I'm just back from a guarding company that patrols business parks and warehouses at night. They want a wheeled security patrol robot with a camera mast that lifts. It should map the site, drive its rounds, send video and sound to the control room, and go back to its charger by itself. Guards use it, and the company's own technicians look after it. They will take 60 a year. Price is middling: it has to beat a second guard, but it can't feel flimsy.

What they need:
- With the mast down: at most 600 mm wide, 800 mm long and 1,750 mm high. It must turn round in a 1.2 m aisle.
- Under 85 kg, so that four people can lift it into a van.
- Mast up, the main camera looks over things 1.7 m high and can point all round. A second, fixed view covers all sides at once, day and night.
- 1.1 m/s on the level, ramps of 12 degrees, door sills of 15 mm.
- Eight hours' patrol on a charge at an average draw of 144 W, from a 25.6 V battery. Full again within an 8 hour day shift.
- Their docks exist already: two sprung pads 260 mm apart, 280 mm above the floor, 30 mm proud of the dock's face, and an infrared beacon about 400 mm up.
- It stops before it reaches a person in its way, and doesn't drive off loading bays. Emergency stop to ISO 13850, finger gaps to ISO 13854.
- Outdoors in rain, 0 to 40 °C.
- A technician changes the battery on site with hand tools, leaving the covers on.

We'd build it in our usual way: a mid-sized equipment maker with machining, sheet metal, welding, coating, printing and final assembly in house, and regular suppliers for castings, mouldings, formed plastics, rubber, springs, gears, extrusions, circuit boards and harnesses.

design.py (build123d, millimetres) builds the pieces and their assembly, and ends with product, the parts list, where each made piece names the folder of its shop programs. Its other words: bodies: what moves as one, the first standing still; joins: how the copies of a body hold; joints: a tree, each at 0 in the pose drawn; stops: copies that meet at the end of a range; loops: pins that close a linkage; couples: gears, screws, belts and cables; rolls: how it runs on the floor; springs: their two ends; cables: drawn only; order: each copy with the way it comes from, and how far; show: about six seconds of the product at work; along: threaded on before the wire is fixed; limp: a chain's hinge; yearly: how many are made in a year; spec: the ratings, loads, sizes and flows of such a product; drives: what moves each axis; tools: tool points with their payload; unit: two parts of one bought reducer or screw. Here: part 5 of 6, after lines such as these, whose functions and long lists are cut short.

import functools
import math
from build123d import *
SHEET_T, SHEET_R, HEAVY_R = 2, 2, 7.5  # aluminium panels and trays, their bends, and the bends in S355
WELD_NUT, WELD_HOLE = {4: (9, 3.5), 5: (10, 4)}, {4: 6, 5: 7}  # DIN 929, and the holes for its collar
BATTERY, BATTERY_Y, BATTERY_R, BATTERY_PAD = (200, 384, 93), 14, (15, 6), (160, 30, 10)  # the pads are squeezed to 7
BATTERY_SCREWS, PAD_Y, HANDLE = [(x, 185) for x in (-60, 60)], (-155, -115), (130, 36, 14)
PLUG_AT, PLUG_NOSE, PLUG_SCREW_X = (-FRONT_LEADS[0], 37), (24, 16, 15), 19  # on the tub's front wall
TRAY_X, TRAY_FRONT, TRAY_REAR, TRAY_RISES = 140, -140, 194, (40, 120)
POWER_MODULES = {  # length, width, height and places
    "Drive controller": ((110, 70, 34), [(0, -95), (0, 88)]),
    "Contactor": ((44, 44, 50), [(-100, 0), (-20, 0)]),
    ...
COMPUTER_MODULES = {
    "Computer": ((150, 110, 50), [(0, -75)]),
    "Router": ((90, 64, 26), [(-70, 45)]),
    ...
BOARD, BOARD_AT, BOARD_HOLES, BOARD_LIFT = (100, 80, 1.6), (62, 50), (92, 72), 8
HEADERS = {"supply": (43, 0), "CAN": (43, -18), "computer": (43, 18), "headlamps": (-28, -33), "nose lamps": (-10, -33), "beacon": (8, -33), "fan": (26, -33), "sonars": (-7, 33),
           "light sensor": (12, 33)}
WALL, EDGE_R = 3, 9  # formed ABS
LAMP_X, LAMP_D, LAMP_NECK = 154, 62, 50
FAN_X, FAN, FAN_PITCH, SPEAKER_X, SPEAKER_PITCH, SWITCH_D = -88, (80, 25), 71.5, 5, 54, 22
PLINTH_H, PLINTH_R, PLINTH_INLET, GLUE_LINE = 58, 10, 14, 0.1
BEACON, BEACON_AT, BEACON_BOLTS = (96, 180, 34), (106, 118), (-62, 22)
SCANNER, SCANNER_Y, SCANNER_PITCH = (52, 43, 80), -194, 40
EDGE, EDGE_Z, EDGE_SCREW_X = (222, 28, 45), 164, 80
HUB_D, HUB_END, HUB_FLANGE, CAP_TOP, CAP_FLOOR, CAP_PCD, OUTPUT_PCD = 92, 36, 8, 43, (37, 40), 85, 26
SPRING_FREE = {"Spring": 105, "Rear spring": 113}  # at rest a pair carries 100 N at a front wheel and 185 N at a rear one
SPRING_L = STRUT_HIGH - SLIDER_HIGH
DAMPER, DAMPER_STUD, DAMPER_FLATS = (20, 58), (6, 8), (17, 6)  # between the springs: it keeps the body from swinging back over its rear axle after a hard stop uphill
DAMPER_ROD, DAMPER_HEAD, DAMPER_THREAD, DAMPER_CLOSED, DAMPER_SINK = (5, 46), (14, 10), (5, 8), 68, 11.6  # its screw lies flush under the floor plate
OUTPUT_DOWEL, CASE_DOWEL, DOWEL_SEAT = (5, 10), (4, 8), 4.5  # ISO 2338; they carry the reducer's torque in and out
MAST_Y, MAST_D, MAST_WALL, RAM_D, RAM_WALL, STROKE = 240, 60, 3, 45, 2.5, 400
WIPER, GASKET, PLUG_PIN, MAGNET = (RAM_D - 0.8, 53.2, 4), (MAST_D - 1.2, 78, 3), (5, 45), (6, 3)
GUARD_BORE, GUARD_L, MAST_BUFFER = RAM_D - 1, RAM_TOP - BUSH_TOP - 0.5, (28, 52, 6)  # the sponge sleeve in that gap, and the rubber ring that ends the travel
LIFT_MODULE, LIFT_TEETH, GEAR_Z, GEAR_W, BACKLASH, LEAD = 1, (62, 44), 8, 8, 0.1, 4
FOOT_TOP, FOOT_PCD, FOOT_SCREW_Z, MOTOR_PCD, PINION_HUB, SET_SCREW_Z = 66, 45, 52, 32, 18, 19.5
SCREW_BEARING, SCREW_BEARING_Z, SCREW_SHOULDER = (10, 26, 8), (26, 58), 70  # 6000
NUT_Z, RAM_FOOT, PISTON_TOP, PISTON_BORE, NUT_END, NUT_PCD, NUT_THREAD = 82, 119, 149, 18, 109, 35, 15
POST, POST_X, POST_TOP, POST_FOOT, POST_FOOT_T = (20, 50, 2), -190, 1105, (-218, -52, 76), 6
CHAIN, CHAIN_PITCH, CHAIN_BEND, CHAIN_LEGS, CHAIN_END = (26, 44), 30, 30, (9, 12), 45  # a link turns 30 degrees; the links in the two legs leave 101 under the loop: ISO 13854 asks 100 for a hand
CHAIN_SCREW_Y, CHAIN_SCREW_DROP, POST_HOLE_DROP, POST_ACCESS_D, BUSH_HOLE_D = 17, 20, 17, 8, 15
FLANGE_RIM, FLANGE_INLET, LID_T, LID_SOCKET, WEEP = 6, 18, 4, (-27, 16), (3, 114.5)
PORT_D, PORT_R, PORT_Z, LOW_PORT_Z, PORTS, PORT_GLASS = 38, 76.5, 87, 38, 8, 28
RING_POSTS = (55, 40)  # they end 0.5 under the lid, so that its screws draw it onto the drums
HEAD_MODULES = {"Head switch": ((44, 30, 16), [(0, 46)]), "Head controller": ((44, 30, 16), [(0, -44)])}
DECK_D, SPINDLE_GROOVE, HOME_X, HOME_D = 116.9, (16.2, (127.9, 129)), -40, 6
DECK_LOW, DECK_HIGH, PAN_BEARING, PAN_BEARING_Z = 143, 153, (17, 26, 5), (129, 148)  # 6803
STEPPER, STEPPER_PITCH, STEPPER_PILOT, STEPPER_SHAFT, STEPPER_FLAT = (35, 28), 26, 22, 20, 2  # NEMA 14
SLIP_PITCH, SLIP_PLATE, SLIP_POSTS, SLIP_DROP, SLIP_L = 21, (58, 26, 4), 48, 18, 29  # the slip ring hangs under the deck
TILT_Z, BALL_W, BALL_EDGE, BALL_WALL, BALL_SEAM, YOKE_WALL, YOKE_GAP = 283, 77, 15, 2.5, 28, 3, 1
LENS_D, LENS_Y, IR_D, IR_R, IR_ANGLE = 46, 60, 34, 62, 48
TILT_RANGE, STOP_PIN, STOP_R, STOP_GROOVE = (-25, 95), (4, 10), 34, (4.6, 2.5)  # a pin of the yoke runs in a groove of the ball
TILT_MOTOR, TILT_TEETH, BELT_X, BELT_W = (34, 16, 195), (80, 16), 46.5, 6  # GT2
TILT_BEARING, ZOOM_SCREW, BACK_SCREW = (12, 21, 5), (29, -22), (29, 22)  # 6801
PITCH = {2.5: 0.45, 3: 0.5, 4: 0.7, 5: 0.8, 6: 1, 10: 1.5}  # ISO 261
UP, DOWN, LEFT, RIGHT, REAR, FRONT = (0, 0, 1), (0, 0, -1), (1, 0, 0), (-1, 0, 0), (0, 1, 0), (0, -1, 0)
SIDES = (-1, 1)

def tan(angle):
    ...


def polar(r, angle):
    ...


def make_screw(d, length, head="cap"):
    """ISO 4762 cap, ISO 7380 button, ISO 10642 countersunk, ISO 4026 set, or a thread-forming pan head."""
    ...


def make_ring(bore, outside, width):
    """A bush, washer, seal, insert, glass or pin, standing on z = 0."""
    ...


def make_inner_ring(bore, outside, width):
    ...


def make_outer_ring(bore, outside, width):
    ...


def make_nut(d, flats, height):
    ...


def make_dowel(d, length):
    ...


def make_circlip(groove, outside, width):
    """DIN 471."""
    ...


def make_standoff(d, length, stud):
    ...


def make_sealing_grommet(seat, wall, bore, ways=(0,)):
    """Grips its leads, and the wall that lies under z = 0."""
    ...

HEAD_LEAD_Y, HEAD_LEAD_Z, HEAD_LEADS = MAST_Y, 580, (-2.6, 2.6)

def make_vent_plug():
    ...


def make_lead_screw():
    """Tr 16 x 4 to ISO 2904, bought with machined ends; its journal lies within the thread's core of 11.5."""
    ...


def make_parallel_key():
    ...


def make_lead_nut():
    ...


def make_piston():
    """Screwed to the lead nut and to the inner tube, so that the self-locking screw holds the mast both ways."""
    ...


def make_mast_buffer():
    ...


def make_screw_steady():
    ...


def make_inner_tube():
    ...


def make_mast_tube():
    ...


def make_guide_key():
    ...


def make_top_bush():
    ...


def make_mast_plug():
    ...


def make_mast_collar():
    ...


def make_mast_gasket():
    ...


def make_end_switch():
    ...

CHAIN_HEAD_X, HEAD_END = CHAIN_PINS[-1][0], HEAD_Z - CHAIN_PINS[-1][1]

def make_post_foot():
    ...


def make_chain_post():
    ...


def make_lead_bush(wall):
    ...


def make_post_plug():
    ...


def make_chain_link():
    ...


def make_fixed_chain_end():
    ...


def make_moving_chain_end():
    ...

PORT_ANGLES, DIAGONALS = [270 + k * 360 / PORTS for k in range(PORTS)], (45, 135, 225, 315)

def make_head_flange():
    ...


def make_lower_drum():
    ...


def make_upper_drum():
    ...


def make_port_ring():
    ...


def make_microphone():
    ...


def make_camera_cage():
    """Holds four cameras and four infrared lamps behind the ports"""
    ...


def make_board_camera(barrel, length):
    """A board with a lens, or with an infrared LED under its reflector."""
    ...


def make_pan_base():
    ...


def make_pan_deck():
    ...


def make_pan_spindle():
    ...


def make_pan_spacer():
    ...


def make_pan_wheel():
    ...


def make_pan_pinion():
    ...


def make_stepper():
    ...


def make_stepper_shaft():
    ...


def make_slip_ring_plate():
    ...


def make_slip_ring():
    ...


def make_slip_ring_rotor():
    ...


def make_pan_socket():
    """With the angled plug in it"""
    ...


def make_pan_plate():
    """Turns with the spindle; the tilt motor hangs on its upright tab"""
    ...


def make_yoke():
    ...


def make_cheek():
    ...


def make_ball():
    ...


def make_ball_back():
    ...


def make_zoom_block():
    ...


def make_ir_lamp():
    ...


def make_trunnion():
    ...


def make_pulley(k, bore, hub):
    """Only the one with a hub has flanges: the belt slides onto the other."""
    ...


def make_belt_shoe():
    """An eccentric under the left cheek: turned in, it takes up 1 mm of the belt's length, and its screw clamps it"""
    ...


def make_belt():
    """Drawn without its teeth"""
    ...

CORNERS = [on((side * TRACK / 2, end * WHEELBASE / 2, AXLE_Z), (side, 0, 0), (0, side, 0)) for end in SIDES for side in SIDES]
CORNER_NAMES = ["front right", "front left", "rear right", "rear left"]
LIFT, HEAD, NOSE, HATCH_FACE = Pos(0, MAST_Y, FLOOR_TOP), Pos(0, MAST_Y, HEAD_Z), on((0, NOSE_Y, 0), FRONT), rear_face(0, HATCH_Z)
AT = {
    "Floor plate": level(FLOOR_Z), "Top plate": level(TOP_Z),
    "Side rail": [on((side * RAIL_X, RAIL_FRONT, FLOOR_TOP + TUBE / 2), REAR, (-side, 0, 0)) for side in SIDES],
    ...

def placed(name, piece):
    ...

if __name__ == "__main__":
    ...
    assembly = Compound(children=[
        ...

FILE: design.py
        *placed("Lead screw", make_lead_screw()),  # Lead screw
        *placed("Lead nut", make_lead_nut()),  # Lead nut
        *placed("Parallel key", make_parallel_key()),  # Parallel key
        *placed("Wheel nut", make_nut(8, 13, 6)),  # Wheel nut
        *placed("Screw bearing inner", make_inner_ring(*SCREW_BEARING)),  # Screw bearing inner
        *placed("Screw bearing outer", make_outer_ring(*SCREW_BEARING)),  # Screw bearing outer
        *placed("Case screw", make_screw(6, 12, "button")),  # Case screw
        *placed("Foot screw", make_screw(4, 14)),  # Foot screw
        *placed("Lift motor screw", make_screw(4, 14)),  # Lift motor screw
        *placed("Mast screw", make_screw(4, 10, "button")),  # Mast screw
        *placed("Piston", make_piston()),  # Piston
        *placed("Nut screw", make_screw(4, 20)),  # Nut screw
        *placed("Piston screw", make_screw(4, 12, "button")),  # Piston screw
        *placed("Mast magnet", make_ring(0, *MAGNET)),  # Mast magnet
        *placed("Screw steady", make_screw_steady()),  # Screw steady
        *placed("Steady washer", make_ring(6.4, 18, 1.6)),  # Steady washer
        *placed("Steady screw", make_screw(6, 20)),  # Steady screw
        *placed("Inner tube", make_inner_tube()),  # Inner tube
        *placed("Mast tube", make_mast_tube()),  # Mast tube
        *placed("Guide key", make_guide_key()),  # Guide key
        *placed("Key screw", make_screw(3, 6, "sunk")),  # Key screw
        *placed("Top bush", make_top_bush()),  # Top bush
        *placed("Bush screw", make_screw(4, 5, "set")),  # Bush screw
        *placed("Wiper", make_ring(*WIPER)),  # Wiper
        *placed("Finger guard", make_ring(GUARD_BORE, MAST_D, GUARD_L)),  # Finger guard
        *placed("Mast buffer", make_mast_buffer()),  # Mast buffer
        *placed("Mast plug", make_mast_plug()),  # Mast plug
        *placed("Plug pin", make_ring(0, *PLUG_PIN)),  # Plug pin
        *placed("Mast collar", make_mast_collar()),  # Mast collar
        *placed("Collar screw", make_screw(4, 12)),  # Collar screw
        *placed("Collar set screw", make_screw(5, 6, "set")),  # Collar set screw
        *placed("Mast gasket", make_mast_gasket()),  # Mast gasket
        *placed("End switch", make_end_switch()),  # End switch
        *placed("Post foot", make_post_foot()),  # Post foot
        *placed("Chain post", make_chain_post()),  # Chain post
        *placed("Lead bush", make_lead_bush(POST_FOOT_T)),  # Lead bush
        *placed("Post bush", make_lead_bush(POST[2])),  # Post bush
        *placed("Post plug", make_post_plug()),  # Post plug
        *placed("Chain link", make_chain_link()),  # Chain link
        *placed("Fixed chain end", make_fixed_chain_end()),  # Fixed chain end
        *placed("Moving chain end", make_moving_chain_end()),  # Moving chain end
        *placed("Post chain screw", make_screw(4, 12, "button")),  # Post chain screw
        *placed("Head chain screw", make_screw(4, 20)),  # Head chain screw
        *placed("Head flange", make_head_flange()),  # Head flange
        *placed("Flange screw", make_screw(5, 20)),  # Flange screw
        *placed("Head grommet", make_sealing_grommet(PLINTH_INLET, WALL, 4.4, HEAD_LEADS)),  # Head grommet
        *placed("Head vent plug", make_vent_plug()),  # Head vent plug
        *placed("Head module screw", make_screw(3, 6)),  # Head module screw
        *placed("Lower drum", make_lower_drum()),  # Lower drum
        *placed("Upper drum", make_upper_drum()),  # Upper drum
        *placed("Drum screw", make_screw(3, 10, "button")),  # Drum screw
        *placed("Lower ring post", make_standoff(4, RING_POSTS[0], 8)),  # Lower ring post
        *placed("Upper ring post", make_standoff(4, RING_POSTS[1], 8)),  # Upper ring post
        *placed("Camera cage", make_camera_cage()),  # Camera cage
        *placed("Ring camera", make_board_camera(14, 22)),  # Ring camera
        *placed("Ring lamp", make_board_camera(20, 20)),  # Ring lamp
        *placed("Camera screw", make_screw(2.2, 6.5, "pan")),  # Camera screw
        *placed("Port ring", make_port_ring()),  # Port ring
        *placed("Port glass", make_ring(0, PORT_GLASS, 2)),  # Port glass
        *placed("Microphone", make_microphone()),  # Microphone
        *placed("Pan base", make_pan_base()),  # Pan base
        *placed("Lid screw", make_screw(4, 10, "button")),  # Lid screw
        *placed("Pan socket", make_pan_socket()),  # Pan socket
        *placed("Pan socket nut", make_nut(LID_SOCKET[1], 19, 4)),  # Pan socket nut
        *placed("Slip ring", make_slip_ring()),  # Slip ring
        *placed("Slip ring rotor", make_slip_ring_rotor()),  # Slip ring rotor
        *placed("Slip ring screw", make_screw(3, 6, "button")),  # Slip ring screw
        *placed("Rotor sleeve", make_ring(6.8, 13.3, 6)),  # Rotor sleeve
        *placed("Slip ring plate", make_slip_ring_plate()),  # Slip ring plate
        *placed("Slip ring post", make_standoff(3, SLIP_DROP, 6)),  # Slip ring post
        *placed("Slip plate screw", make_screw(3, 10)),  # Slip plate screw
        *placed("Pan deck", make_pan_deck()),  # Pan deck
        *placed("Pan spindle", make_pan_spindle()),  # Pan spindle
        *placed("Pan spacer", make_pan_spacer()),  # Pan spacer
        *placed("Pan bearing inner", make_inner_ring(*PAN_BEARING)),  # Pan bearing inner
        *placed("Pan bearing outer", make_outer_ring(*PAN_BEARING)),  # Pan bearing outer
        *placed("Pan circlip", make_circlip(16.2, 19.8, 1)),  # Pan circlip
        *placed("Pan motor", make_stepper()),  # Pan motor
        *placed("Pan motor shaft", make_stepper_shaft()),  # Pan motor shaft
        *placed("Tilt motor", make_stepper()),  # Tilt motor
        *placed("Tilt motor shaft", make_stepper_shaft()),  # Tilt motor shaft
        *placed("Pan motor screw", make_screw(3, 14)),  # Pan motor screw
        *placed("Tilt motor screw", make_screw(3, 6)),  # Tilt motor screw
        *placed("Pan wheel", make_pan_wheel()),  # Pan wheel
        *placed("Pan pinion", make_pan_pinion()),  # Pan pinion
        *placed("Pan set screw", make_screw(3, 3, "set")),  # Pan set screw
        *placed("Spindle bush", make_lead_bush(SHEET_T)),  # Spindle bush
        *placed("Tilt sensor", make_ring(0, HOME_D, 12)),  # Tilt sensor
        *placed("Tilt magnet", make_ring(0, *MAGNET)),  # Tilt magnet
        *placed("Belt shoe", make_belt_shoe()),  # Belt shoe
        *placed("Shoe screw", make_screw(2.9, 13, "pan")),  # Shoe screw
        *placed("Home sensor", make_ring(0, HOME_D, 25)),  # Home sensor
        *placed("Home magnet", make_ring(0, *MAGNET)),  # Home magnet
        *placed("Base screw", make_screw(3, 12, "button")),  # Base screw
        *placed("Pan plate", make_pan_plate()),  # Pan plate
        *placed("Spindle screw", make_screw(3, 6)),  # Spindle screw
        *placed("Yoke screw", make_screw(2.9, 9.5, "pan")),  # Yoke screw
        *placed("Motor pulley", make_pulley(1, 5, 6)),  # Motor pulley
        *placed("Pulley set screw", make_screw(3, 4, "set")),  # Pulley set screw
        *placed("Tilt pulley", make_pulley(0, 11.97, 0)),  # Tilt pulley
        *placed("Tilt belt", make_belt()),  # Tilt belt
        *placed("Yoke", make_yoke()),  # Yoke
        *placed("Cheek", make_cheek()),  # Cheek
        *placed("Cheek screw", make_screw(2.2, 6.5, "pan")),  # Cheek screw
        *placed("Ball", make_ball()),  # Ball
        *placed("Ball back", make_ball_back()),  # Ball back
        *placed("Back screw", make_screw(2.9, 9.5, "pan")),  # Back screw
        *placed("Trunnion", make_trunnion()),  # Trunnion
        *placed("Stop pin", make_dowel(*STOP_PIN)),  # Stop pin
        *placed("Tilt bearing inner", make_inner_ring(*TILT_BEARING)),  # Tilt bearing inner
        *placed("Tilt bearing outer", make_outer_ring(*TILT_BEARING)),  # Tilt bearing outer
        *placed("Zoom block", make_zoom_block()),  # Zoom block
        *placed("Zoom screw", make_screw(2.9, 9.5, "pan")),  # Zoom screw
        *placed("Lens glass", make_ring(0, LENS_D, 2)),  # Lens glass
        *placed("Lamp filter", make_ring(0, IR_D, 2)),  # Lamp filter
        *placed("Infrared lamp", make_ir_lamp()),  # Infrared lamp
    ])


# ================================================================ product
STEEL, C45, ALU, SHEET, TUBING, NYLON, ACETAL = "mild steel S235", "steel C45", "aluminium 6061-T6", "aluminium 5052-H32", "aluminium 6063-T6", "PA12", "acetal (POM)"
S355 = "structural steel S355"
WHEEL_MOTOR = "frameless brushless motor 50 x 20, bore 26, 24 V 170 W, 0.55 N m, 3000 rpm"
REDUCER = "flat planetary reducer 62 x 19, 25:1, flange output, dowel holes, 14 N m, 30 peak"
BRAKE = "spring-applied brake 0.5 N m, 24 V 7 W, bore 8, 46 x 25"
DAMPER_UNIT = "oil damper 20 mm, 68 to 104 long, 1 N s/mm in and 2 N s/mm out, relief at 300 N, M6 stud, rubber-mounted M5 head"
LIFT_MOTOR = "planetary gear motor 42 mm, 24 V 35 W, 420 rpm, 0.8 N m, multi-turn absolute encoder"
LEAD_SET = "trapezoidal lead screw Tr16x4 with bronze flange nut, ends machined"
STEPPER_UNIT = "NEMA 14 stepper motor 35 x 28, shaft 5 with a flat, 0.14 N m, 1 A"
SLIP_RING = "capsule slip ring 12.5 mm, 18 ways of 2 A, Ethernet"
CHAIN_UNIT = "drag chain 20 x 32 inside, pitch 30, bend radius 56, with end brackets and their tie combs"
HEADLAMP, BEACON_UNIT = "round LED lamp 62 mm, 12 V 5 W, with ring nut", "red and blue LED strobe bar 12 V 8 W"
KEY_SWITCH, STOP_BUTTON = "key switch 22 mm, 2 positions, 10 A", "mushroom switch for emergency stop, hole 22, head 40, turn to release, 2 NC"
RELEASE_BUTTON, RESET_BUTTON = (f"push button 22 mm, momentary, sealed, {colour}, 24 V 3 A" for colour in ("yellow", "blue"))
DECK_LIDAR, LOW_LIDAR = (f"laser scanner 270 degrees, {rating}, 4 field sets chosen by inputs, with protective and warning field outputs" for rating in ("30 m, 24 V 8 W", "10 m, 24 V 3 W"))
DEPTH_CAMERA = "sealed stereo depth camera 92 x 18 x 14, infrared, 87 x 58 degrees, Ethernet, 12 V 2.5 W"
RANGE_SWITCH = "sealed time-of-flight distance sensor, {}, 2 m, 20 ms, 24 V 0.3 W, switching output that is on while it sees the floor"
SAFETY_EDGE = "safety edge 28 x 45 x 222 on its aluminium rail, 8k2"
TWIN_GROMMET, VENT_PLUG = "sealing grommet 14 x 3, slit, for two leads of 4.4", "push-in vent plug for an 8 mm hole, with PTFE membrane"


def made(name, material, finish):
    return {"folder": name.lower().replace(" ", "_"), "material": material, "finish": finish}


def bought(name, material, finish, grams, threads=()):
    return {"bought": name, "material": material, "finish": finish, "grams": grams, **({"threads": threads} if threads else {})}


def screw(d, length, head="cap"):
    return {"bought": {"cap": "ISO4762 M", "button": "ISO7380 M", "sunk": "ISO10642 M", "set": "ISO4026 M", "pan": "TAPPING "}[head] + f"{d}x{length}",
            **({"finish": "stainless steel"} if head == "button" else {})}


def thread(d, start, end):
    return {"male": False, "d": d, "pitch": PITCH[d], "from": start, "to": end}


def female(d, spots, z0, z1, pitch=None):
    return [{"male": False, "d": d, "pitch": pitch or PITCH[d], "from": [x, y, z0], "to": [x, y, z1]} for x, y in spots]


def male(d, pitch, z0, z1):
    return [{"male": True, "d": d, "pitch": pitch, "from": [0, 0, z0], "to": [0, 0, z1]}]


def weld_nut(d):
    return bought(f"hexagon weld nut DIN 929 M{d}", STEEL, "dark grey paint", 0.4 * d, female(d, [(0, 0)], -0.7, WELD_NUT[d][1]))


def standoff(d, length, stud):
    threads = male(d, PITCH[d], 0, -stud) + female(d, [(0, 0)], length, length - min(2.4 * d, length - 2))
    return bought(f"hexagon standoff M{d} x {length}, male and female", "mild steel S235", "zinc steel", round(0.018 * d * d * length, 1), threads)


SCANNER_THREADS = female(4, [(side * SCANNER_PITCH / 2, 0) for side in SIDES], 0, 9)
STEPPER_THREADS = female(3, [(i * STEPPER_PITCH / 2, j * STEPPER_PITCH / 2) for i in SIDES for j in SIDES], 0, -5)
PIECES = {
    "Floor plate": made("Floor plate", STEEL, "dark grey paint"),
    "Top plate": made("Top plate", STEEL, "dark grey paint"),
    "Side rail": made("Side rail", STEEL, "dark grey paint"),
    "Cross rail": made("Cross rail", STEEL, "dark grey paint"),
    "Upright": made("Upright", STEEL, "dark grey paint"),
    "Top rail": made("Top rail", STEEL, "dark grey paint"),
    "High pillar": made("High pillar", STEEL, "dark grey paint"),
    "Low pillar": made("Low pillar", STEEL, "dark grey paint"),
    "Floor nut": weld_nut(5),
    "Deck nut": weld_nut(5),
    "Collar nut": weld_nut(4),
    "Grommet": bought("rubber grommet 20 x 15 x 3", "rubber EPDM", "black rubber", 2),
    "Battery tub": made("Battery tub", SHEET, "aluminium"),
    "Battery": bought("LiFePO4 battery pack 25.6 V 50 Ah with 100 A protection board, coulomb counter, CAN, thermistor, handle and keyed socket", "ABS", "#24468c plastic", 11800,
                      female(5, [(x, y - BATTERY_Y) for x, y in BATTERY_SCREWS], 0, 10)),
    "Tub screw": screw(5, 10),
    "Battery plug": bought("blind-mate battery plug, 2 x 100 A and 6 signal pins, floating contacts", "PA6", "black plastic", 45, female(4, [(side * PLUG_SCREW_X, 0) for side in SIDES], 0, 7)),
    "Plug screw": screw(4, 8, "button"),
    "Battery screw": screw(5, 10),
    "Battery pad": made("Battery pad", "foam", "black foam"),
    "Lower tray post": standoff(5, TRAY_RISES[0], 6),
    "Upper tray post": standoff(5, TRAY_RISES[1], 8),
    "Tray screw": screw(5, 10),
    "Power tray": made("Power tray", SHEET, "aluminium"),
    "Computer tray": made("Computer tray", SHEET, "aluminium"),
    "Power tray nut": {"bought": "CLINCH M3"},
    "Computer tray nut": {"bought": "CLINCH M3"},
    "Drive controller": bought("dual brushless servo driver 24 V, 2 x 10 A, 2 x 25 A peak, CAN, separate logic supply, safe torque off, quick stop input, encoder outputs, overvoltage clamp, "
                               "brake outputs with economiser", "aluminium", "black paint", 420),
    "Contactor": bought("DC contactor 24 V 100 A, 2 W holding, with mirror contact", "PA6", "black plastic", 260),
    "Fuse block": bought("fuse block: 60 A main fuse, 6 blade fuses, charge diode", "PA6", "black plastic", 160),
    "Branch fuse block": bought("fuse block 12 V: 6 mini blade fuses", "PA6", "black plastic", 60),
    "Plug block": bought("connector block with 16 keyed, latching sockets for supply, signal, Ethernet and antenna leads", "PA6", "grey plastic", 90),
    "Converter": bought("DC-DC converter 24 V to 12 V 15 A", "aluminium", "aluminium", 280),
    "Lift driver": bought("DC motor driver 24 V 6 A with encoder input, enable, separate logic supply, CAN", "aluminium", "black paint", 70),
    "Drive fuse block": bought("fuse block with a 100 A stud: 2 MIDI fuses 40 A, blade fuses 7.5 A and 3 A", "PA6", "black plastic", 110),
    "Precharge unit": bought("precharge module 24 V: resistor 15 ohm 25 W, blocking diode, bus voltage contact", "aluminium", "aluminium", 45),
    "Safety relay": bought("configurable two-channel safety relay 24 V 4 W with speed and direction monitor for 4 encoders, 24 inputs, 6 safe outputs of 3 A, 8 signal outputs, "
                           "monitored reset, CAN", "PA6", "yellow plastic", 350),
    "Computer": bought("fanless industrial computer 12 V 35 W with video recorder, audio amplifier and RS-232", "aluminium", "dark grey paint", 1100),
    "Router": bought("Wi-Fi and 4G router with Ethernet switch and GNSS receiver, 12 V 6 W", "aluminium", "dark grey paint", 260),
    "Inertial unit": bought("nine-axis inertial unit, USB", "aluminium", "orange paint", 30),
    "Head switch": bought("8-port Ethernet switch module 12 V 2 W", "PA6", "black plastic", 30),
    "Head controller": bought("two-axis stepper controller 12 V 2 x 1 A with separate motor supply, lamp output, Ethernet", "PA6", "black plastic", 35),
    "Power module screw": screw(3, 6),
    "Computer module screw": screw(3, 6),
    "Board post": standoff(3, BOARD_LIFT, 6),
    "Chassis board": made("Chassis board", "FR4", "green"),
    "Board screw": screw(3, 6),
    "Motor housing": made("Motor housing", ALU, "black anodised"),
    "End shield": made("End shield", C45, "steel"),
    "Rotor shaft": made("Rotor shaft", C45, "steel"),
    "Brake cover": made("Brake cover", NYLON, "black plastic"),
    "Cover grommet": bought("sealing grommet 11 x 2.5, slit, for three leads", "rubber EPDM", "black rubber", 0.4),
    "Bearing spacer": made("Bearing spacer", ALU, "aluminium"),
    "Hub": made("Hub", ALU, "black anodised"),
    "Drive cap": made("Drive cap", ALU, "black anodised"),
    "Hub cap": made("Hub cap", ALU, "anodised aluminium"),
    "Rim half": made("Rim half", SHEET, "black paint"),
    "Tyre": bought("solid tyre 200 x 60 for a 5 inch split rim", "rubber NR", "black rubber", 950),
    "Slider": made("Slider", ALU, "black anodised"),
    "Strut": made("Strut", S355, "white paint"),
    "Fender": made("Fender", "ABS", "white paint"),
    "Guide rod": made("Guide rod", "stainless steel 303", "stainless steel"),
    "Spring": made("Spring", "spring steel", "blackened steel"),
    "Rear spring": made("Rear spring", "spring steel", "blackened steel"),
    "Bump buffer": made("Bump buffer", "TPU", "black rubber"),
    "Rebound buffer": made("Rebound buffer", "rubber EPDM", "black rubber"),
    "Damper": bought(DAMPER_UNIT, "steel", "black paint", 60, male(DAMPER_STUD[0], PITCH[DAMPER_STUD[0]], 0, -DAMPER_STUD[1])),
    "Damper rod": bought(DAMPER_UNIT, "steel", "chrome", 17, female(DAMPER_THREAD[0], [(0, 0)], SPRING_L, SPRING_L - DAMPER_THREAD[1])),
    "Damper screw": screw(5, 12, "sunk"),
    "Wheel stator": bought(WHEEL_MOTOR, "laminated steel and copper", "copper", 155),
    "Wheel rotor": bought(WHEEL_MOTOR, "steel with neodymium magnets", "nickel", 62),
    "Reducer case": bought(REDUCER, "steel", "blackened steel", 290),
    "Reducer sun": bought(REDUCER, "steel", "steel", 10),
    "Reducer output": bought(REDUCER, "steel", "steel", 70, female(4, [polar(OUTPUT_PCD / 2, 90 * k) for k in range(4)], 19, 11)),
    "Rotor bearing inner": {"bought": "BEARING 6800"},
    "Rotor bearing outer": {"bought": "BEARING 6800"},
    "Wheel bearing inner": bought("thin section bearing 60 x 78 x 10, radial, 11.4 kN", "bearing steel", "ground steel", 45),
    "Wheel bearing outer": bought("thin section bearing 60 x 78 x 10, radial, 11.4 kN", "bearing steel", "ground steel", 58),
    "Hub seal": bought("radial shaft seal 64 x 78 x 7", "rubber NBR", "black rubber", 16),
    "Wheel circlip": bought("external circlip DIN 471 60 x 2", "spring steel", "blackened steel", 13) | {"flexible": True},
    "Lead sleeve": bought("silicone cable bush 5.5 x 8", "silicone", "black rubber", 0.1),
    "Brake": bought(BRAKE, "mild steel S235", "zinc steel", 177),
    "Brake disc": bought(BRAKE, "steel with linings", "black paint", 13),
    "Brake screw": screw(3, 30),
    "Magnet holder": made("Magnet holder", ALU, "aluminium"),
    "Encoder magnet": bought("encoder magnet 6 x 2.5, NdFeB, diametrically magnetised", "steel with neodymium magnets", "nickel", 0.5),
    "Encoder": bought("on-axis absolute magnetic encoder module 5 V, 14 bit, round board 28, chip centred within 0.05", "FR4", "green", 3),
    "Encoder screw": screw(2.2, 6.5, "pan"),
    "Cover screw": screw(3, 8),
    "Housing screw": screw(4, 30),
    "Reducer screw": screw(3, 20),
    "Output screw": screw(4, 10),
    "Output dowel": {"bought": "ISO2338 {}x{}".format(*OUTPUT_DOWEL)},
    "Case dowel": {"bought": "ISO2338 {}x{}".format(*CASE_DOWEL)},
    "Cap screw": screw(3, 12, "button"),
    "Rim screw": screw(5, 12),
    "Slider bush": bought("wrapped bush 12 x 14 x 15, PTFE lined", "steel with PTFE", "bronze", 5),
    "Rod screw": screw(5, 14),
    "Fender batten": made("Fender batten", SHEET, "aluminium"),
    "Fender screw": screw(4, 6),
    "Strut screw": screw(5, 8),
    "Shell": made("Shell", "ABS", "white paint"),
    "Front chin": made("Front chin", SHEET, "white paint"),
    "Ground camera": bought(DEPTH_CAMERA, "aluminium and glass", "#161c3a paint", 55),
    "Ground camera screw": screw(3, 10),
    "Ground camera nut": {"bought": "CLINCH M3"},
    "Rear chin": made("Rear chin", SHEET, "white paint"),
    "Hem seal": bought("self-adhesive hollow EPDM sealing profile 15 x 17, off the roll", "rubber EPDM", "black rubber", 170),
    "Sill seal": bought("self-adhesive soft EPDM sealing strip 4 x 7, off the roll", "rubber EPDM", "black rubber", 5),
    "Inlet filter": bought("washable filter mat 92 x 28 x 6, 45 ppi, on hook-and-loop tape", "foam", "black foam", 1),
    "Rear drop sensor": bought(RANGE_SWITCH.format("M12"), "stainless steel 304", "grey paint", 14, male(12, 1.5, 0, -11)),
    "Rear drop sensor nut": bought("lock nut M12 x 1.5", "PA6", "black plastic", 1, female(12, [(0, 0)], 0, 4, 1.5)),
    "Carrier screw": screw(5, 10),
    "Chin screw": screw(5, 10, "button"),
    "Tail carrier": made("Tail carrier", S355, "dark grey paint"),
    "Tail screw": screw(5, 10),
    "Chin grommet": bought("sealing grommet 10 x 4 x 2", "rubber EPDM", "black rubber", 0.6),
    "Contact bush": made("Contact bush", ACETAL, "black plastic"),
    "Charging contact": made("Charging contact", "brass C360", "nickel"),
    "Contact washer": bought("nylon washer 10.5 x 20 x 2", "PA6", "white plastic", 0.5),
    "Lug washer": bought("washer ISO 7093 M5, brass", "brass", "nickel", 1.6),
    "Contact lug": bought("crimp ring terminal M5, 1.5 to 2.5 mm2", "copper", "tin", 1.2),
    "Spring washer": bought("spring lock washer M5, DIN 127 B", "spring steel", "zinc steel", 0.4),
    "Contact screw": screw(5, 14),
    "Front panel": made("Front panel", "acrylic", "black plastic"),  # the black grade that passes infrared
    "Sensor holder": made("Sensor holder", NYLON, "black plastic"),
    "Far drop sensor": bought(RANGE_SWITCH.format("10 mm barrel"), "ABS", "black plastic", 4),
    "Headlamp": bought(HEADLAMP, "aluminium", "#e0e2e4 paint", 110, male(LAMP_NECK, 1.5, 0, -20)),
    "Headlamp lens": bought(HEADLAMP, "PC", "clear", 5),
    "Headlamp nut": bought(HEADLAMP, "PA6", "black plastic", 7, female(LAMP_NECK, [(0, 0)], 0, 6, 1.5)),
    "Sonar": bought("sealed twin ultrasonic range sensor 12 V, RS-485", "ABS", "#d8d8d4 plastic", 25),
    "Harness clip": bought("cable tie mount 16 x 10, screwed from behind", "PA6", "white plastic", 1.3),
    "Shoulder screw": screw(3.5, 9.5, "pan"),
    "Rub strip": made("Rub strip", "ABS", "#dcc010 plastic"),
    "Hatch": made("Hatch", SHEET, "white paint"),
    "Batten": made("Batten", "ABS", "white plastic"),
    "Hatch screw": screw(3.5, 13, "pan"),
    "Fan": bought("fan 80 x 25, 12 V 2 W", "PBT-GF30", "black plastic", 80),
    "Fan hood": bought("louvred rain cover for an 80 mm fan, with filter mat", "ABS", "light grey plastic", 25),
    "Fan screw": screw(4.8, 13, "pan"),
    "Speaker": bought("loudspeaker 66 mm, 8 ohm 10 W, waterproof", "ABS", "black plastic", 130),
    "Speaker screw": screw(3.5, 9.5, "pan"),
    "Key switch": bought(KEY_SWITCH, "PA6", "black plastic", 42, male(SWITCH_D, 1.5, 0, -14)),
    "Switch key": bought(KEY_SWITCH, "brass", "nickel", 5),
    "Key switch nut": bought(KEY_SWITCH, "PA6", "grey plastic", 4, female(SWITCH_D, [(0, 0)], 0, 6, 1.5)),
    "Release button": bought(RELEASE_BUTTON, "PA6", "black plastic", 30, male(SWITCH_D, 1.5, 0, -14)),
    "Release button cap": bought(RELEASE_BUTTON, "PA6", "yellow plastic", 2),
    "Release button nut": bought(RELEASE_BUTTON, "PA6", "grey plastic", 4, female(SWITCH_D, [(0, 0)], 0, 6, 1.5)),
    "Reset button": bought(RESET_BUTTON, "PA6", "black plastic", 30, male(SWITCH_D, 1.5, 0, -14)),
    "Reset button cap": bought(RESET_BUTTON, "PA6", "blue plastic", 2),
    "Reset button nut": bought(RESET_BUTTON, "PA6", "grey plastic", 4, female(SWITCH_D, [(0, 0)], 0, 6, 1.5)),
    "Dock sensor": bought("infrared beacon receiver M12 for docking, 12 V, RS-485", "stainless steel 304", "grey paint", 14, male(12, 1.5, 0, -11)),
    "Dock sensor nut": bought("lock nut M12 x 1.5", "PA6", "black plastic", 1, female(12, [(0, 0)], 0, 4, 1.5)),
    "Stop button": bought(STOP_BUTTON, "PA6", "black plastic", 42, male(SWITCH_D, 1.5, 0, -14)),
    "Stop button head": bought(STOP_BUTTON, "PA6", "red plastic", 12),
    "Stop button nut": bought(STOP_BUTTON, "PA6", "grey plastic", 4, female(SWITCH_D, [(0, 0)], 0, 6, 1.5)),
    "Plinth": made("Plinth", "ABS", "white paint"),
    "Turret seal": bought("self-adhesive hollow EPDM sealing profile 8 x 15, off the roll", "rubber EPDM", "black rubber", 65),
    "Vent plug": bought(VENT_PLUG, "TPE", "black plastic", 0.5),
    "Deck coaming": made("Deck coaming", NYLON, "white plastic"),
    "Plinth grommet": bought(TWIN_GROMMET, "rubber EPDM", "black rubber", 1),
    "Antenna": bought("GNSS and 4G antenna, self-adhesive", "ABS", "black plastic", 45),
    "Deck screw": screw(5, 16, "button"),
    "Deck washer": bought("washer ISO 7093 M5", "stainless steel 304", "stainless steel", 1.5),
    "Turret washer": bought("washer ISO 7093 M5", "stainless steel 304", "stainless steel", 1.5),
    "Turret": made("Turret", "ABS", "white paint"),
    "Turret trim": bought("self-adhesive bumper strip 13 x 3, off the roll", "TPE", "#dcc010 plastic", 50),
    "Turret screw": screw(5, 12, "button"),
    "Post foot screw": screw(5, 16, "button"),
    "Window well": made("Window well", NYLON, "black plastic"),
    "Pane": made("Pane", "acrylic", "#50545a glass"),
    "Front camera": bought(DEPTH_CAMERA, "aluminium and glass", "black paint", 55),
    "Front camera screw": screw(2.9, 13, "pan"),
    "Face camera": bought("board camera 1080p, Ethernet, 12 V 1.5 W", "FR4 and glass", "dark grey plastic", 22),

    "Face camera screw": screw(2.2, 6.5, "pan"),
    "Fascia": made("Fascia", "ABS", "white plastic"),
    "Gland": bought("cable gland M12 x 1.5", "PA6", "black plastic", 4, male(12, 1.5, 0, -11)),
    "Light sensor": bought("daylight and temperature sensor M12, 12 V", "stainless steel 304", "grey paint", 14, male(12, 1.5, 0, -11)),
    "Fitting nut": bought("lock nut M12 x 1.5", "PA6", "black plastic", 1, female(12, [(0, 0)], 0, 4, 1.5)),
    "Beacon base": bought(BEACON_UNIT, "aluminium", "black paint", 220, female(5, [(0, y) for y in BEACON_BOLTS], 0, 8)),
    "Beacon body": bought(BEACON_UNIT, "PC", "#c4c6c8 plastic", 120),
    "Beacon red lens": bought(BEACON_UNIT, "PC", "#c81e1e plastic", 25),
    "Beacon blue lens": bought(BEACON_UNIT, "PC", "#2864d2 plastic", 25),
    "Beacon screw": screw(5, 10),
    "Beacon grommet": bought("sealing grommet 8 x 3 x 3", "rubber EPDM", "black rubber", 0.4),
    "Deck scanner": bought(DECK_LIDAR, "aluminium", "light grey paint", 200, SCANNER_THREADS),
    "Deck scanner display": bought(DECK_LIDAR, "PC", "black plastic", 1),
    "Deck scanner head": bought(DECK_LIDAR, "PC", "black plastic", 60),
    "Low scanner": bought(LOW_LIDAR, "aluminium", "light grey paint", 100, SCANNER_THREADS),
    "Low scanner head": bought(LOW_LIDAR, "PC", "black plastic", 40),
    "Scanner screw": screw(4, 10),
    "Scanner bracket": made("Scanner bracket", STEEL, "light grey paint"),
    "Bracket screw": screw(5, 14),
    "Nose carrier": made("Nose carrier", S355, "dark grey paint"),
    "Left wing": made("Left wing", NYLON, "white paint"),
    "Right wing": made("Right wing", NYLON, "white paint"),
    "Nose rail": made("Nose rail", TUBING, "white paint"),
    "Nose lamp": bought("LED work lamp 58 mm, four reflectors, 12 V 4 W", "aluminium", "#e0e2e4 paint", 85),
    "Nose lamp screw": screw(2.9, 9.5, "pan"),
    "Drop sensor": bought(RANGE_SWITCH.format("10 mm barrel"), "ABS", "black plastic", 4),
    "Wing insert": {"bought": "INSERT M4x8"},
    "Wing screw": screw(4, 12),
    "Edge rail": bought(SAFETY_EDGE, "aluminium", "aluminium", 80, female(4, [(side * EDGE_SCREW_X, 0) for side in SIDES], 0, 7)),
    "Edge rubber": bought(SAFETY_EDGE, "rubber EPDM", "black rubber", 120),
    "Edge screw": screw(4, 10),
    "Gear case": made("Gear case", ALU, "aluminium"),
    "Lift foot": made("Lift foot", ALU, "aluminium"),
    "Screw spacer": made("Screw spacer", C45, "steel"),
    "Screw collar": made("Screw collar", C45, "steel"),
    "Lift wheel": made("Lift wheel", C45, "steel"),
    "Lift pinion": made("Lift pinion", C45, "steel"),
    "Pinion set screw": screw(4, 6, "set"),
    "Lift motor": bought(LIFT_MOTOR, "steel", "zinc steel", 660, female(4, [polar(MOTOR_PCD / 2, a) for a in DIAGONALS], 0, -8)),
    "Lift motor shaft": bought(LIFT_MOTOR, "steel C45", "steel", 12),
    "Lead screw": bought(LEAD_SET, "steel C45", "steel", 690, male(8, 1, 1.5, GEAR_Z + 0.5) + female(6, [(0, 0)], PISTON_TOP + STROKE, PISTON_TOP + STROKE - 14)),
    "Lead nut": bought(LEAD_SET, "bronze", "bronze", 185),
    "Parallel key": bought("parallel key DIN 6885 B 3 x 3 x 12", "steel C45", "steel", 0.9),
    "Wheel nut": bought("self-locking shaft nut M8 x 1", "steel C45", "blackened steel", 5, female(8, [(0, 0)], 0, 6, 1)),
    "Screw bearing inner": {"bought": "BEARING 6000"},
    "Screw bearing outer": {"bought": "BEARING 6000"},
    "Case screw": screw(6, 12, "button"),
    "Foot screw": screw(4, 14),
    "Lift motor screw": screw(4, 14),
    "Mast screw": screw(4, 10, "button"),
    "Piston": made("Piston", ACETAL, "white plastic"),
    "Nut screw": screw(4, 20),
    "Piston screw": screw(4, 12, "button"),
    "Mast magnet": {"bought": "MAGNET 6x3"},
    "Screw steady": made("Screw steady", ACETAL, "white plastic"),
    "Steady washer": bought("washer ISO 7093 M6", "mild steel S235", "zinc steel", 2.8),
    "Steady screw": screw(6, 20),
    "Inner tube": made("Inner tube", TUBING, "anodised aluminium"),
    "Mast tube": made("Mast tube", TUBING, "white paint"),
    "Guide key": made("Guide key", "brass C360", "brass"),
    "Key screw": screw(3, 6, "sunk") | {"finish": "stainless steel"},
    "Top bush": made("Top bush", ACETAL, "white plastic"),
    "Bush screw": screw(4, 5, "set"),
    "Wiper": bought("rod wiper 45 x 53 x 4", "rubber NBR", "black rubber", 4),
    "Finger guard": bought("soft silicone sponge tube 44 x 60, white, cut to length", "foam", "white foam", 7),
    "Mast buffer": made("Mast buffer", "rubber EPDM", "black rubber"),
    "Mast plug": made("Mast plug", ALU, "white paint"),
    "Plug pin": bought("spring pin ISO 8752 5 x 45", "spring steel", "blackened steel", 4),
    "Mast collar": made("Mast collar", ALU, "aluminium"),
    "Collar screw": screw(4, 12),
    "Collar set screw": screw(5, 6, "set"),
    "Mast gasket": made("Mast gasket", "rubber EPDM", "black rubber"),
    "End switch": bought("reed limit switch 24 V, worked by a magnet at 10 mm, self-adhesive", "ABS", "white plastic", 4),
    "Post foot": made("Post foot", S355, "white paint"),
    "Chain post": made("Chain post", STEEL, "white paint"),
    "Lead bush": bought("rubber cable bush 15 x 13", "rubber EPDM", "black rubber", 0.5),
    "Post bush": bought("rubber cable bush 15 x 13, short", "rubber EPDM", "black rubber", 0.3),
    "Post plug": bought("tube plug 20 x 50", "LDPE", "white plastic", 6),
    "Chain link": bought(CHAIN_UNIT, "PA6", "black plastic", 12),
    "Fixed chain end": bought(CHAIN_UNIT, "PA6", "black plastic", 30,
                              [thread(4, (CHAIN_SCREW_DROP, -CHAIN[0] / 2 - 1, side * CHAIN_SCREW_Y), (CHAIN_SCREW_DROP, 0, side * CHAIN_SCREW_Y)) for side in SIDES]),
    "Moving chain end": bought(CHAIN_UNIT, "PA6", "grey plastic", 40, [thread(4, (HEAD_END, 0, side * CHAIN_SCREW_Y), (HEAD_END - 14, 0, side * CHAIN_SCREW_Y)) for side in SIDES]),
    "Post chain screw": screw(4, 12, "button"),
    "Head chain screw": screw(4, 20),
    "Head flange": made("Head flange", ALU, "white paint"),
    "Flange screw": screw(5, 20),
    "Head grommet": bought(TWIN_GROMMET, "rubber EPDM", "black rubber", 1),
    "Head vent plug": bought(VENT_PLUG, "TPE", "black plastic", 0.5),
    "Head module screw": screw(3, 6),
    "Lower drum": made("Lower drum", ALU, "#262c78 paint"),
    "Upper drum": made("Upper drum", ALU, "white paint"),
    "Drum screw": screw(3, 10, "button"),
    "Lower ring post": standoff(4, RING_POSTS[0], 8),
    "Upper ring post": standoff(4, RING_POSTS[1], 8),
    "Camera cage": made("Camera cage", NYLON, "black plastic"),
    "Ring camera": bought("board camera 1080p with 100 degree lens, audio input, Ethernet, 12 V 1.5 W", "FR4 and glass", "black plastic", 18),
    "Ring lamp": bought("infrared LED module 850 nm, 12 V 1 W", "aluminium", "dark grey plastic", 10),
    "Camera screw": screw(2.2, 6.5, "pan"),
    "Port ring": made("Port ring", "ABS", "black plastic"),
    "Port glass": bought("window glass 28 x 2, grey tinted", "glass", "#50545a glass", 3),
    "Microphone": bought("sealed microphone with preamplifier 12 V", "aluminium", "dark grey paint", 9),
    "Pan base": made("Pan base", ALU, "white paint"),
    "Lid screw": screw(4, 10, "button"),
    "Pan socket": bought("sealed panel socket M16, 24 poles of 2 A, with angled plug", "brass", "nickel", 22, male(LID_SOCKET[1], 0.75, 0, -12)),
    "Pan socket nut": bought("panel nut M16 x 0.75", "brass", "nickel", 3, female(LID_SOCKET[1], [(0, 0)], 0, 4, 0.75)),
    "Slip ring": bought(SLIP_RING, "PA6", "black plastic", 9),
    "Slip ring rotor": bought(SLIP_RING, "PA6", "black plastic", 2),
    "Slip ring screw": screw(3, 6, "button"),
    "Rotor sleeve": bought("silicone sleeve 7 x 13 x 6", "silicone", "black rubber", 0.7),
    "Slip ring plate": made("Slip ring plate", SHEET, "aluminium"),
    "Slip ring post": standoff(3, SLIP_DROP, 6),
    "Slip plate screw": screw(3, 10),
    "Pan deck": made("Pan deck", ALU, "aluminium"),
    "Pan spindle": made("Pan spindle", ALU, "aluminium"),
    "Pan spacer": made("Pan spacer", ALU, "aluminium"),
    "Pan bearing inner": {"bought": "BEARING 6803"},
    "Pan bearing outer": {"bought": "BEARING 6803"},
    "Pan circlip": bought("external circlip DIN 471 17 x 1", "spring steel", "blackened steel", 1) | {"flexible": True},
    "Pan motor": bought(STEPPER_UNIT, "steel", "black paint", 135, STEPPER_THREADS),
    "Pan motor shaft": bought(STEPPER_UNIT, "stainless steel 303", "ground steel", 5),
    "Tilt motor": bought(STEPPER_UNIT, "steel", "black paint", 135, STEPPER_THREADS),
    "Tilt motor shaft": bought(STEPPER_UNIT, "stainless steel 303", "ground steel", 5),
    "Pan motor screw": screw(3, 14),
    "Tilt motor screw": screw(3, 6),
    "Pan wheel": made("Pan wheel", ACETAL, "white plastic"),
    "Pan pinion": made("Pan pinion", "brass C360", "brass"),
    "Pan set screw": screw(3, 3, "set"),
    "Spindle bush": bought("rubber cable bush 15 x 13, short", "rubber EPDM", "black rubber", 0.3),
    "Tilt sensor": bought("Hall switch, 6 mm barrel, short, 5 V", "brass", "nickel", 2),
    "Tilt magnet": {"bought": "MAGNET 6x3"},
    "Belt shoe": made("Belt shoe", ACETAL, "white plastic"),
    "Shoe screw": screw(2.9, 13, "pan"),
    "Home sensor": bought("Hall switch, 6 mm barrel, 5 V", "brass", "nickel", 4),
    "Home magnet": {"bought": "MAGNET 6x3"},
    "Base screw": screw(3, 12, "button"),
    "Pan plate": made("Pan plate", SHEET, "aluminium"),
    "Spindle screw": screw(3, 6),
    "Yoke screw": screw(2.9, 9.5, "pan"),
    "Motor pulley": bought("timing pulley GT2, 16 teeth, bore 5", "aluminium", "aluminium", 4, [thread(3, (6.5, 0, -3.5), (2.5, 0, -3.5))]),
    "Pulley set screw": screw(3, 4, "set"),
    "Tilt pulley": bought("timing pulley GT2, 80 teeth, no flanges, bore 12 P7", "aluminium", "aluminium", 38),
    "Tilt belt": bought("timing belt GT2, 6 wide, 280 long", "rubber CR", "black rubber", 3),
    "Yoke": made("Yoke", NYLON, "white paint"),
    "Cheek": made("Cheek", NYLON, "white paint"),
    "Cheek screw": screw(2.2, 6.5, "pan"),
    "Ball": made("Ball", NYLON, "white paint"),
    "Ball back": made("Ball back", NYLON, "white paint"),
    "Back screw": screw(2.9, 9.5, "pan"),
    "Trunnion": made("Trunnion", "stainless steel 303", "stainless steel"),
    "Stop pin": {"bought": "ISO2338 {}x{}".format(*STOP_PIN)},
    "Tilt bearing inner": {"bought": "BEARING 6801"},
    "Tilt bearing outer": {"bought": "BEARING 6801"},
    "Zoom block": bought("20x zoom camera block 1080p, Ethernet, 12 V 4 W", "aluminium and glass", "black paint", 230),
    "Zoom screw": screw(2.9, 9.5, "pan"),
    "Lens glass": bought("window glass 46 x 2, coated", "glass", "#26282c glass", 8),
    "Lamp filter": bought("black infrared filter glass 34 x 2", "glass", "black plastic", 4.5),
    "Infrared lamp": bought("infrared LED spot lamp 20 mm, 850 nm, 30 degrees, 12 V 2 W", "aluminium", "black paint", 8),
}


def copies(*names, corner=None):
    """The copies of these pieces; with corner, those of one wheel unit. A name with a number picks that copy."""
    out = []
    for name in names:
        piece, _, pick = name.partition("-")
        count = len(AT[piece])
        numbers = range(count) if corner is None else range(corner * count // 4, (corner + 1) * count // 4)
        out += [f"{piece}-{k + 1}" for k in (numbers[int(pick) - 1:int(pick)] if pick else numbers)]
    return out


def point(frame, x=0, y=0, z=0):
    return [round(v, 4) for v in (frame * Pos(x, y, z)).position]


def heading(frame, way=UP):
    return [round(v, 5) + 0.0 for v in (frame * Pos(*way)).position - frame.position]


def joined(how, first, second, corner=None):
    a, b = copies(first, corner=corner), copies(second, corner=corner)
    return [[name, b[k * len(b) // len(a)], how] for k, name in enumerate(a)]


def put(*names, way=UP, travel=40, corner=None, **more):
    """Steps that put each copy in from the given side of its own frame."""
    steps = {}
    for copy in copies(*names, corner=corner):
        piece, _, number = copy.rpartition("-")
        steps.setdefault(tuple(heading(AT[piece][int(number) - 1], way)), []).append(copy)
    return [{"put": batch, **({"from": list(side), "travel": travel} if "path" not in more else {}), **more} for side, batch in steps.items()]


def one_by_one(*names, **how):
    return [step for name in names for step in put(name, **how)]


def bearing(name, number, **how):
    return put(f"{name} inner-{number}", f"{name} outer-{number}", **how)


def group(name, steps, **way_in):
    return [{"group": name, "steps": steps}, {"put": ["@" + name], **way_in}]


def coming(side, travel):
    return {"from": list(side), "travel": travel}


def springs(k):
    return copies(*SPRING_FREE)[2 * k:2 * k + 2]


def wheel_unit(k):
    here, inner, outward = dict(corner=k), dict(corner=k, way=DOWN), heading(CORNERS[k])
    name = CORNER_NAMES[k]
    rotor = put("Rotor shaft", **here) + put("Wheel rotor", travel=70, **inner) + bearing("Rotor bearing", 1, **inner) + bearing("Rotor bearing", 2, **here)
    hub = put("Hub", **here) + bearing("Wheel bearing", 1, **inner) + put("Hub seal", **inner)
    reducer = put("Reducer case", "Reducer output", **here) + put("Case dowel", **inner)
    drive = (put("Motor housing", **here) + put("Wheel stator", travel=60, **inner) + group(f"{name} rotor", rotor, **coming(heading(CORNERS[k], DOWN), 90))
             + one_by_one("End shield", "Lead sleeve", **inner)
             + one_by_one("Brake disc", "Brake", "Brake screw", **here) + put("Magnet holder", **inner) + put("Encoder magnet", **here)
             + group(f"{name} hub", hub, **coming(outward, 70)) + put("Bearing spacer", travel=60, **here)
             + bearing("Wheel bearing", 2, travel=50, **here)
             + one_by_one("Wheel circlip", "Reducer sun", **here) + group(f"{name} reducer", reducer, **coming(outward, 40))
             + one_by_one("Reducer screw", "Output dowel", "Drive cap", "Output screw", "Cap screw", "Hub cap", **here)
             + group(f"{name} slider", put("Slider", **here) + put("Slider bush", **here), **coming(heading(CORNERS[k], DOWN), 50)) + put("Housing screw", **here)
             + group(f"{name} cover", one_by_one("Brake cover", "Encoder", "Encoder screw", **here) + put("Cover grommet", **inner), **coming(heading(CORNERS[k], DOWN), 30)) + put("Cover screw", **here)
             + put("Guide rod", travel=200, **here) + put("Rebound buffer", **inner) + put("Bump buffer", travel=100, **here) + put(*springs(k), travel=100)
             + put("Damper", "Damper rod", **here))
    unit = (put("Strut", **here) + group(f"{name} drive", drive, **coming(outward, 130)) + put("Rod screw", "Damper screw", **here) + put("Rim half-1", travel=90, **inner)
            + one_by_one("Tyre", "Rim half-2", "Rim screw", travel=90, **here) + group(f"{name} fender", put("Fender", **here) + put("Fender batten", **inner), **coming(outward, 90))
            + put("Fender screw", travel=12, **here))
    return group(f"{name} unit", unit, **coming(DOWN, 60)) + put("Strut screw", **here)


SIDEWAYS, FORWARD = {"path": [[0, 0, 25], [420, 0, 0]]}, {"path": [[0, 0, 25], [0, -560, 0]]}
LIFT_STEPS = (
    one_by_one("Inner tube", "Mast plug") + put("Plug pin", travel=55) + put("Finger guard", way=DOWN, travel=860) + group("top bush", one_by_one("Top bush", "Wiper"), **coming(DOWN, 860))
    + group("screw", put("Lead screw") + one_by_one("Lead nut", "Piston", travel=490) + one_by_one("Nut screw", "Screw steady", "Steady washer", "Steady screw"),
            **coming(DOWN, 470))
    + one_by_one("Piston screw", "Mast magnet")
    + group("outer tube", put("Mast tube") + put("Guide key", way=DOWN, travel=490) + put("Key screw"), **coming(DOWN, 950)) + put("Bush screw") + put("Screw collar", way=DOWN, travel=80)
    + group("foot", put("Lift foot") + bearing("Screw bearing", 1, way=DOWN) + put("Screw spacer") + bearing("Screw bearing", 2) + put("Mast buffer"), **coming(DOWN, 80))
    + put("Mast screw")
    + put("Parallel key", way=LEFT) + put("Gear case", way=DOWN) + put("Foot screw") + put("Lift wheel", way=DOWN) + put("Wheel nut")
    + put("Lift motor", "Lift motor shaft", way=DOWN) + put("Lift motor screw") + put("Lift pinion", way=DOWN) + one_by_one("Pinion set screw", "End switch"))
SHELL_STEPS = (one_by_one("Shell", "Front panel") + one_by_one("Sensor holder", "Far drop sensor", way=DOWN, travel=20)
               + put("Headlamp", "Headlamp lens") + put("Headlamp nut") + put("Sonar", way=DOWN, travel=20) + one_by_one("Rub strip", "Batten")
               + put("Deck scanner", "Deck scanner display", "Deck scanner head") + put("Scanner screw-1", "Scanner screw-2")
               + one_by_one("Harness clip", "Shoulder screw", "Antenna", "Deck coaming", "Plinth", "Plinth grommet", "Vent plug", "Turret seal") + put("Hem seal", way=DOWN, travel=200))
TURRET_STEPS = (put("Turret") + put("Turret trim", travel=100) + group("window", put("Window well") + put("Pane"), **coming(UP, 70)) + one_by_one("Front camera", "Front camera screw")
                + put("Face camera", way=DOWN, travel=25) + put("Face camera screw", travel=12) + put("Beacon grommet")
                + put("Fascia") + put("Gland", "Light sensor") + put("Fitting nut", travel=6) + put("Beacon base", "Beacon body", "Beacon red lens", "Beacon blue lens") + put("Beacon screw")
                + put("Stop button", "Stop button head", travel=50) + put("Stop button nut"))
NOSE_STEPS = (put("Left wing") + put("Nose rail", way=DOWN) + put("Right wing", way=RIGHT) + put("Wing insert") + put("Nose lamp", way=DOWN) + one_by_one("Nose lamp screw", "Drop sensor")
              + put("Nose carrier", way=REAR) + put("Wing screw") + put("Edge rail-1", "Edge rubber-1") + put(*copies("Edge screw")[:2]))
TAIL_STEPS = (one_by_one("Tail carrier", "Contact bush", "Charging contact", "Contact washer", "Lug washer", "Contact lug", "Spring washer", "Contact screw")
              + put("Edge rail-2", "Edge rubber-2") + put(*copies("Edge screw")[2:]))
HATCH_STEPS = (one_by_one("Hatch", "Fan", "Fan hood", "Fan screw", "Speaker", "Speaker screw") + put("Key switch", "Switch key", travel=50) + put("Release button", "Release button cap", travel=50)
               + put("Reset button", "Reset button cap", travel=50) + one_by_one("Key switch nut", "Release button nut", "Reset button nut", "Dock sensor", "Dock sensor nut"))
SCANNER_STEPS = put("Scanner bracket") + put("Low scanner", "Low scanner head") + put("Scanner screw-3", "Scanner screw-4", travel=15)
BALL_STEPS = (put("Ball") + put("Tilt magnet", path=[[20, 0, 0], [0, 60, 0]]) + put("Infrared lamp", way=DOWN, travel=70) + put("Zoom block", way=REAR, travel=90) + put("Zoom screw")
              + put("Ball back", way=REAR) + one_by_one("Back screw", "Lens glass", "Lamp filter"))
BELT_STEPS = put("Motor pulley") + put("Tilt belt", path=[[0, TILT_MOTOR[1], TILT_MOTOR[2] - TILT_Z], [20, 0, 0]])
PLATE_STEPS = (put("Pan spindle") + put("Pan wheel", way=DOWN) + one_by_one("Pan plate", "Spindle screw", "Home magnet") + put("Spindle bush", way=DOWN)
               + put("Tilt motor", "Tilt motor shaft", way=DOWN)
               + put("Tilt motor screw") + group("belt", BELT_STEPS, **coming(LEFT, 25)) + put("Pulley set screw"))
DECK_STEPS = (put("Pan deck") + bearing("Pan bearing", 1, way=DOWN) + put("Pan spacer") + bearing("Pan bearing", 2) + put("Pan motor", "Pan motor shaft", way=DOWN)
              + one_by_one("Pan motor screw", "Pan pinion", "Pan set screw", "Home sensor"))
SLIP_STEPS = put("Slip ring plate") + put("Slip ring", "Slip ring rotor", way=DOWN, travel=50) + one_by_one("Slip ring screw", "Rotor sleeve")
YOKE_STEPS = put("Yoke") + bearing("Tilt bearing", 1, way=DOWN, travel=20) + bearing("Tilt bearing", 2, way=DOWN, travel=20) + put("Tilt sensor")
# The slip ring's leads are drawn up the spindle and plugged to the tilt motor before the yoke goes on; the ball's lead is plugged to them under the right cheek.
PAN_TILT_STEPS = (DECK_STEPS + group("pan plate", PLATE_STEPS, **coming(UP, 50)) + one_by_one("Pan circlip", "Slip ring post") + group("slip ring", SLIP_STEPS, **coming(DOWN, 50))
                  + put("Slip plate screw") + group("yoke", YOKE_STEPS, **coming(UP, 170)) + put("Yoke screw", travel=60) + group("ball", BALL_STEPS, **coming(UP, 140))
                  + one_by_one("Trunnion", "Stop pin", "Tilt pulley", "Belt shoe", "Shoe screw") + put("Cheek", way=LEFT) + put("Cheek screw"))
HEAD_STEPS = (one_by_one("Head flange", "Flange screw", "Head grommet", "Head vent plug") + put(*HEAD_MODULES) + put("Head module screw")
              + one_by_one("Fixed chain end", "Moving chain end") + put("Post chain screw") + put("Head chain screw")
              + [{"put": [link], "in_place": "opened"} for link in copies("Chain link")]  # the chain comes linked, and snaps onto its two ends
              + put("Lower ring post") + group("lower drum", one_by_one("Lower drum", "Port ring-9", "Microphone"), **coming(UP, 70)) + put("Drum screw")
              + group("cage", put("Camera cage") + put("Ring camera", "Ring lamp") + put("Camera screw"), **coming(UP, 40)) + put("Upper ring post")
              + group("upper drum", put("Upper drum") + put(*copies("Port ring")[:PORTS]) + put("Port glass"), **coming(UP, 60))
              + group("pan base", one_by_one("Pan base", "Pan socket", "Pan socket nut", travel=70), **coming(UP, 40)) + put("Lid screw", travel=70)
              + group("pan-tilt camera", PAN_TILT_STEPS, **coming(UP, 70)) + put("Base screw"))
# Service: the battery slides out to the rear by its handle, once its two screws are out. A tyre comes off from outside, after its fender, whose screws are turned from below.
# Fuses and plug blocks lie behind the hatch, the drives' fuses on the tray below. With their plugs pulled there, the head off the mast, and the chain post and seven screws off, turret and shell lift away.
# Four screws and one plug free the pan-tilt camera; its belt is changed with the yoke off. Machine screws are set with medium threadlocker.
# The seams of camera ring, cheeks and ball, the lid's screws, the depth cameras' seats, the hatch's rim, the floor's grommets
#   and, on the turret's roof, the washers, the post's foot and the beacon's base get sealant against rain, which is not drawn
ORDER = (
    one_by_one("Floor plate", "Floor nut") + [{"put": copies(name), **coming(UP, 40)} for name in ("Side rail", "Cross rail", "Upright")]
    + group("top", one_by_one("Top plate", "Deck nut", "Collar nut", "High pillar", "Low pillar") + [{"put": copies("Top rail"), **coming(DOWN, 40)}], **coming(UP, 40))
    + group("lift", LIFT_STEPS, **coming(REAR, 120)) + put("Case screw", travel=20) + put("Mast collar", travel=680) + one_by_one("Collar screw", "Collar set screw")
    + put("Grommet", travel=10) + put("Battery pad", way=DOWN) + group("tub", one_by_one("Battery tub", "Battery plug", "Plug screw"), **coming(DOWN, 40)) + put("Tub screw")
    + [step for k in range(4) for step in wheel_unit(k)]
    + group("rear chin", one_by_one("Rear chin", "Chin grommet"), **coming(REAR, 50)) + put("Sill seal", way=REAR) + group("tail", TAIL_STEPS, **coming(REAR, 60))
    + put(*copies("Chin screw")[2:], "Tail screw", path=[[0, 0, 100], [0, 90, 0]]) + put("Inlet filter", path=[[0, -4, 0], [0, 0, 100]]) + put("Rear drop sensor", travel=20)
    + put("Rear drop sensor nut", travel=15)
    + put("Lower tray post", travel=15)
    + group("power tray", one_by_one("Power tray", "Power tray nut") + put(*POWER_MODULES) + put("Power module screw"), **SIDEWAYS)
    + put("Upper tray post", travel=15)
    + group("computer tray", one_by_one("Computer tray", "Computer tray nut") + put(*COMPUTER_MODULES) + one_by_one("Computer module screw", "Board post", "Chassis board", "Board screw"),
            **FORWARD) + put("Tray screw")
    + group("front chin", one_by_one("Front chin", "Ground camera nut", "Ground camera", "Ground camera screw"), **coming(FRONT, 40))
    + group("nose", NOSE_STEPS, **coming(FRONT, 80)) + put("Carrier screw") + put(*copies("Chin screw")[:2], travel=330)
    + group("low scanner", SCANNER_STEPS, **coming(DOWN, 130)) + put("Bracket screw")
    + group("shell", SHELL_STEPS, **coming(UP, 1000)) + one_by_one("Deck washer", "Deck screw", travel=60)
    + group("turret", TURRET_STEPS, **coming(UP, 640)) + one_by_one("Turret washer", "Turret screw") + put("Mast gasket", travel=600)
    + group("chain post", one_by_one("Post foot", "Chain post", "Post plug") + put("Lead bush", "Post bush", way=DOWN), **coming(UP, 30)) + put("Post foot screw")
    + group("hatch", HATCH_STEPS, **coming(heading(HATCH_FACE), 60)) + put("Hatch screw")
    + HEAD_STEPS + put("Battery", way=REAR, travel=560) + put("Battery screw"))


def lead(d, *stops, finish="black rubber"):
    """A cable through corners, each rounded; a body's name among them holds for the corners after it."""
    corners, body = [], "chassis"
    for stop in stops:
        if isinstance(stop, str):
            body = stop
        else:
            corners.append((body, Vector(*stop)))
    ways = [b - a for (_, a), (_, b) in zip(corners, corners[1:])]
    through = [(*corners[0], ways[0])]
    for k, ((body, corner), before, after) in enumerate(zip(corners[1:], ways, ways[1:])):
        cut = min(3.4 * d * tan(before.get_angle(after) / 2) + 0.5, before.length * (0.95 if k == 0 else 0.49), after.length * (0.95 if k == len(ways) - 2 else 0.49))
        through += [(body, corner - before.normalized() * cut, before), (body, corner + after.normalized() * cut, after)]
    through.append((*corners[-1], ways[-1]))
    return {"d": d, "finish": finish, "through": [[body, [round(v, 2) for v in at], [round(v, 3) for v in way.normalized()]] for body, at, way in through]}


def socket(name, x=0, number=1):
    """A place on a module's row of sockets."""
    return point(AT[name][number - 1], x, 0, {**POWER_MODULES, **COMPUTER_MODULES, **HEAD_MODULES}[name][0][2])


def header(name, x=0):
    return point(AT["Chassis board"][0] * Pos(*HEADERS[name]), x, 0, BOARD[2])
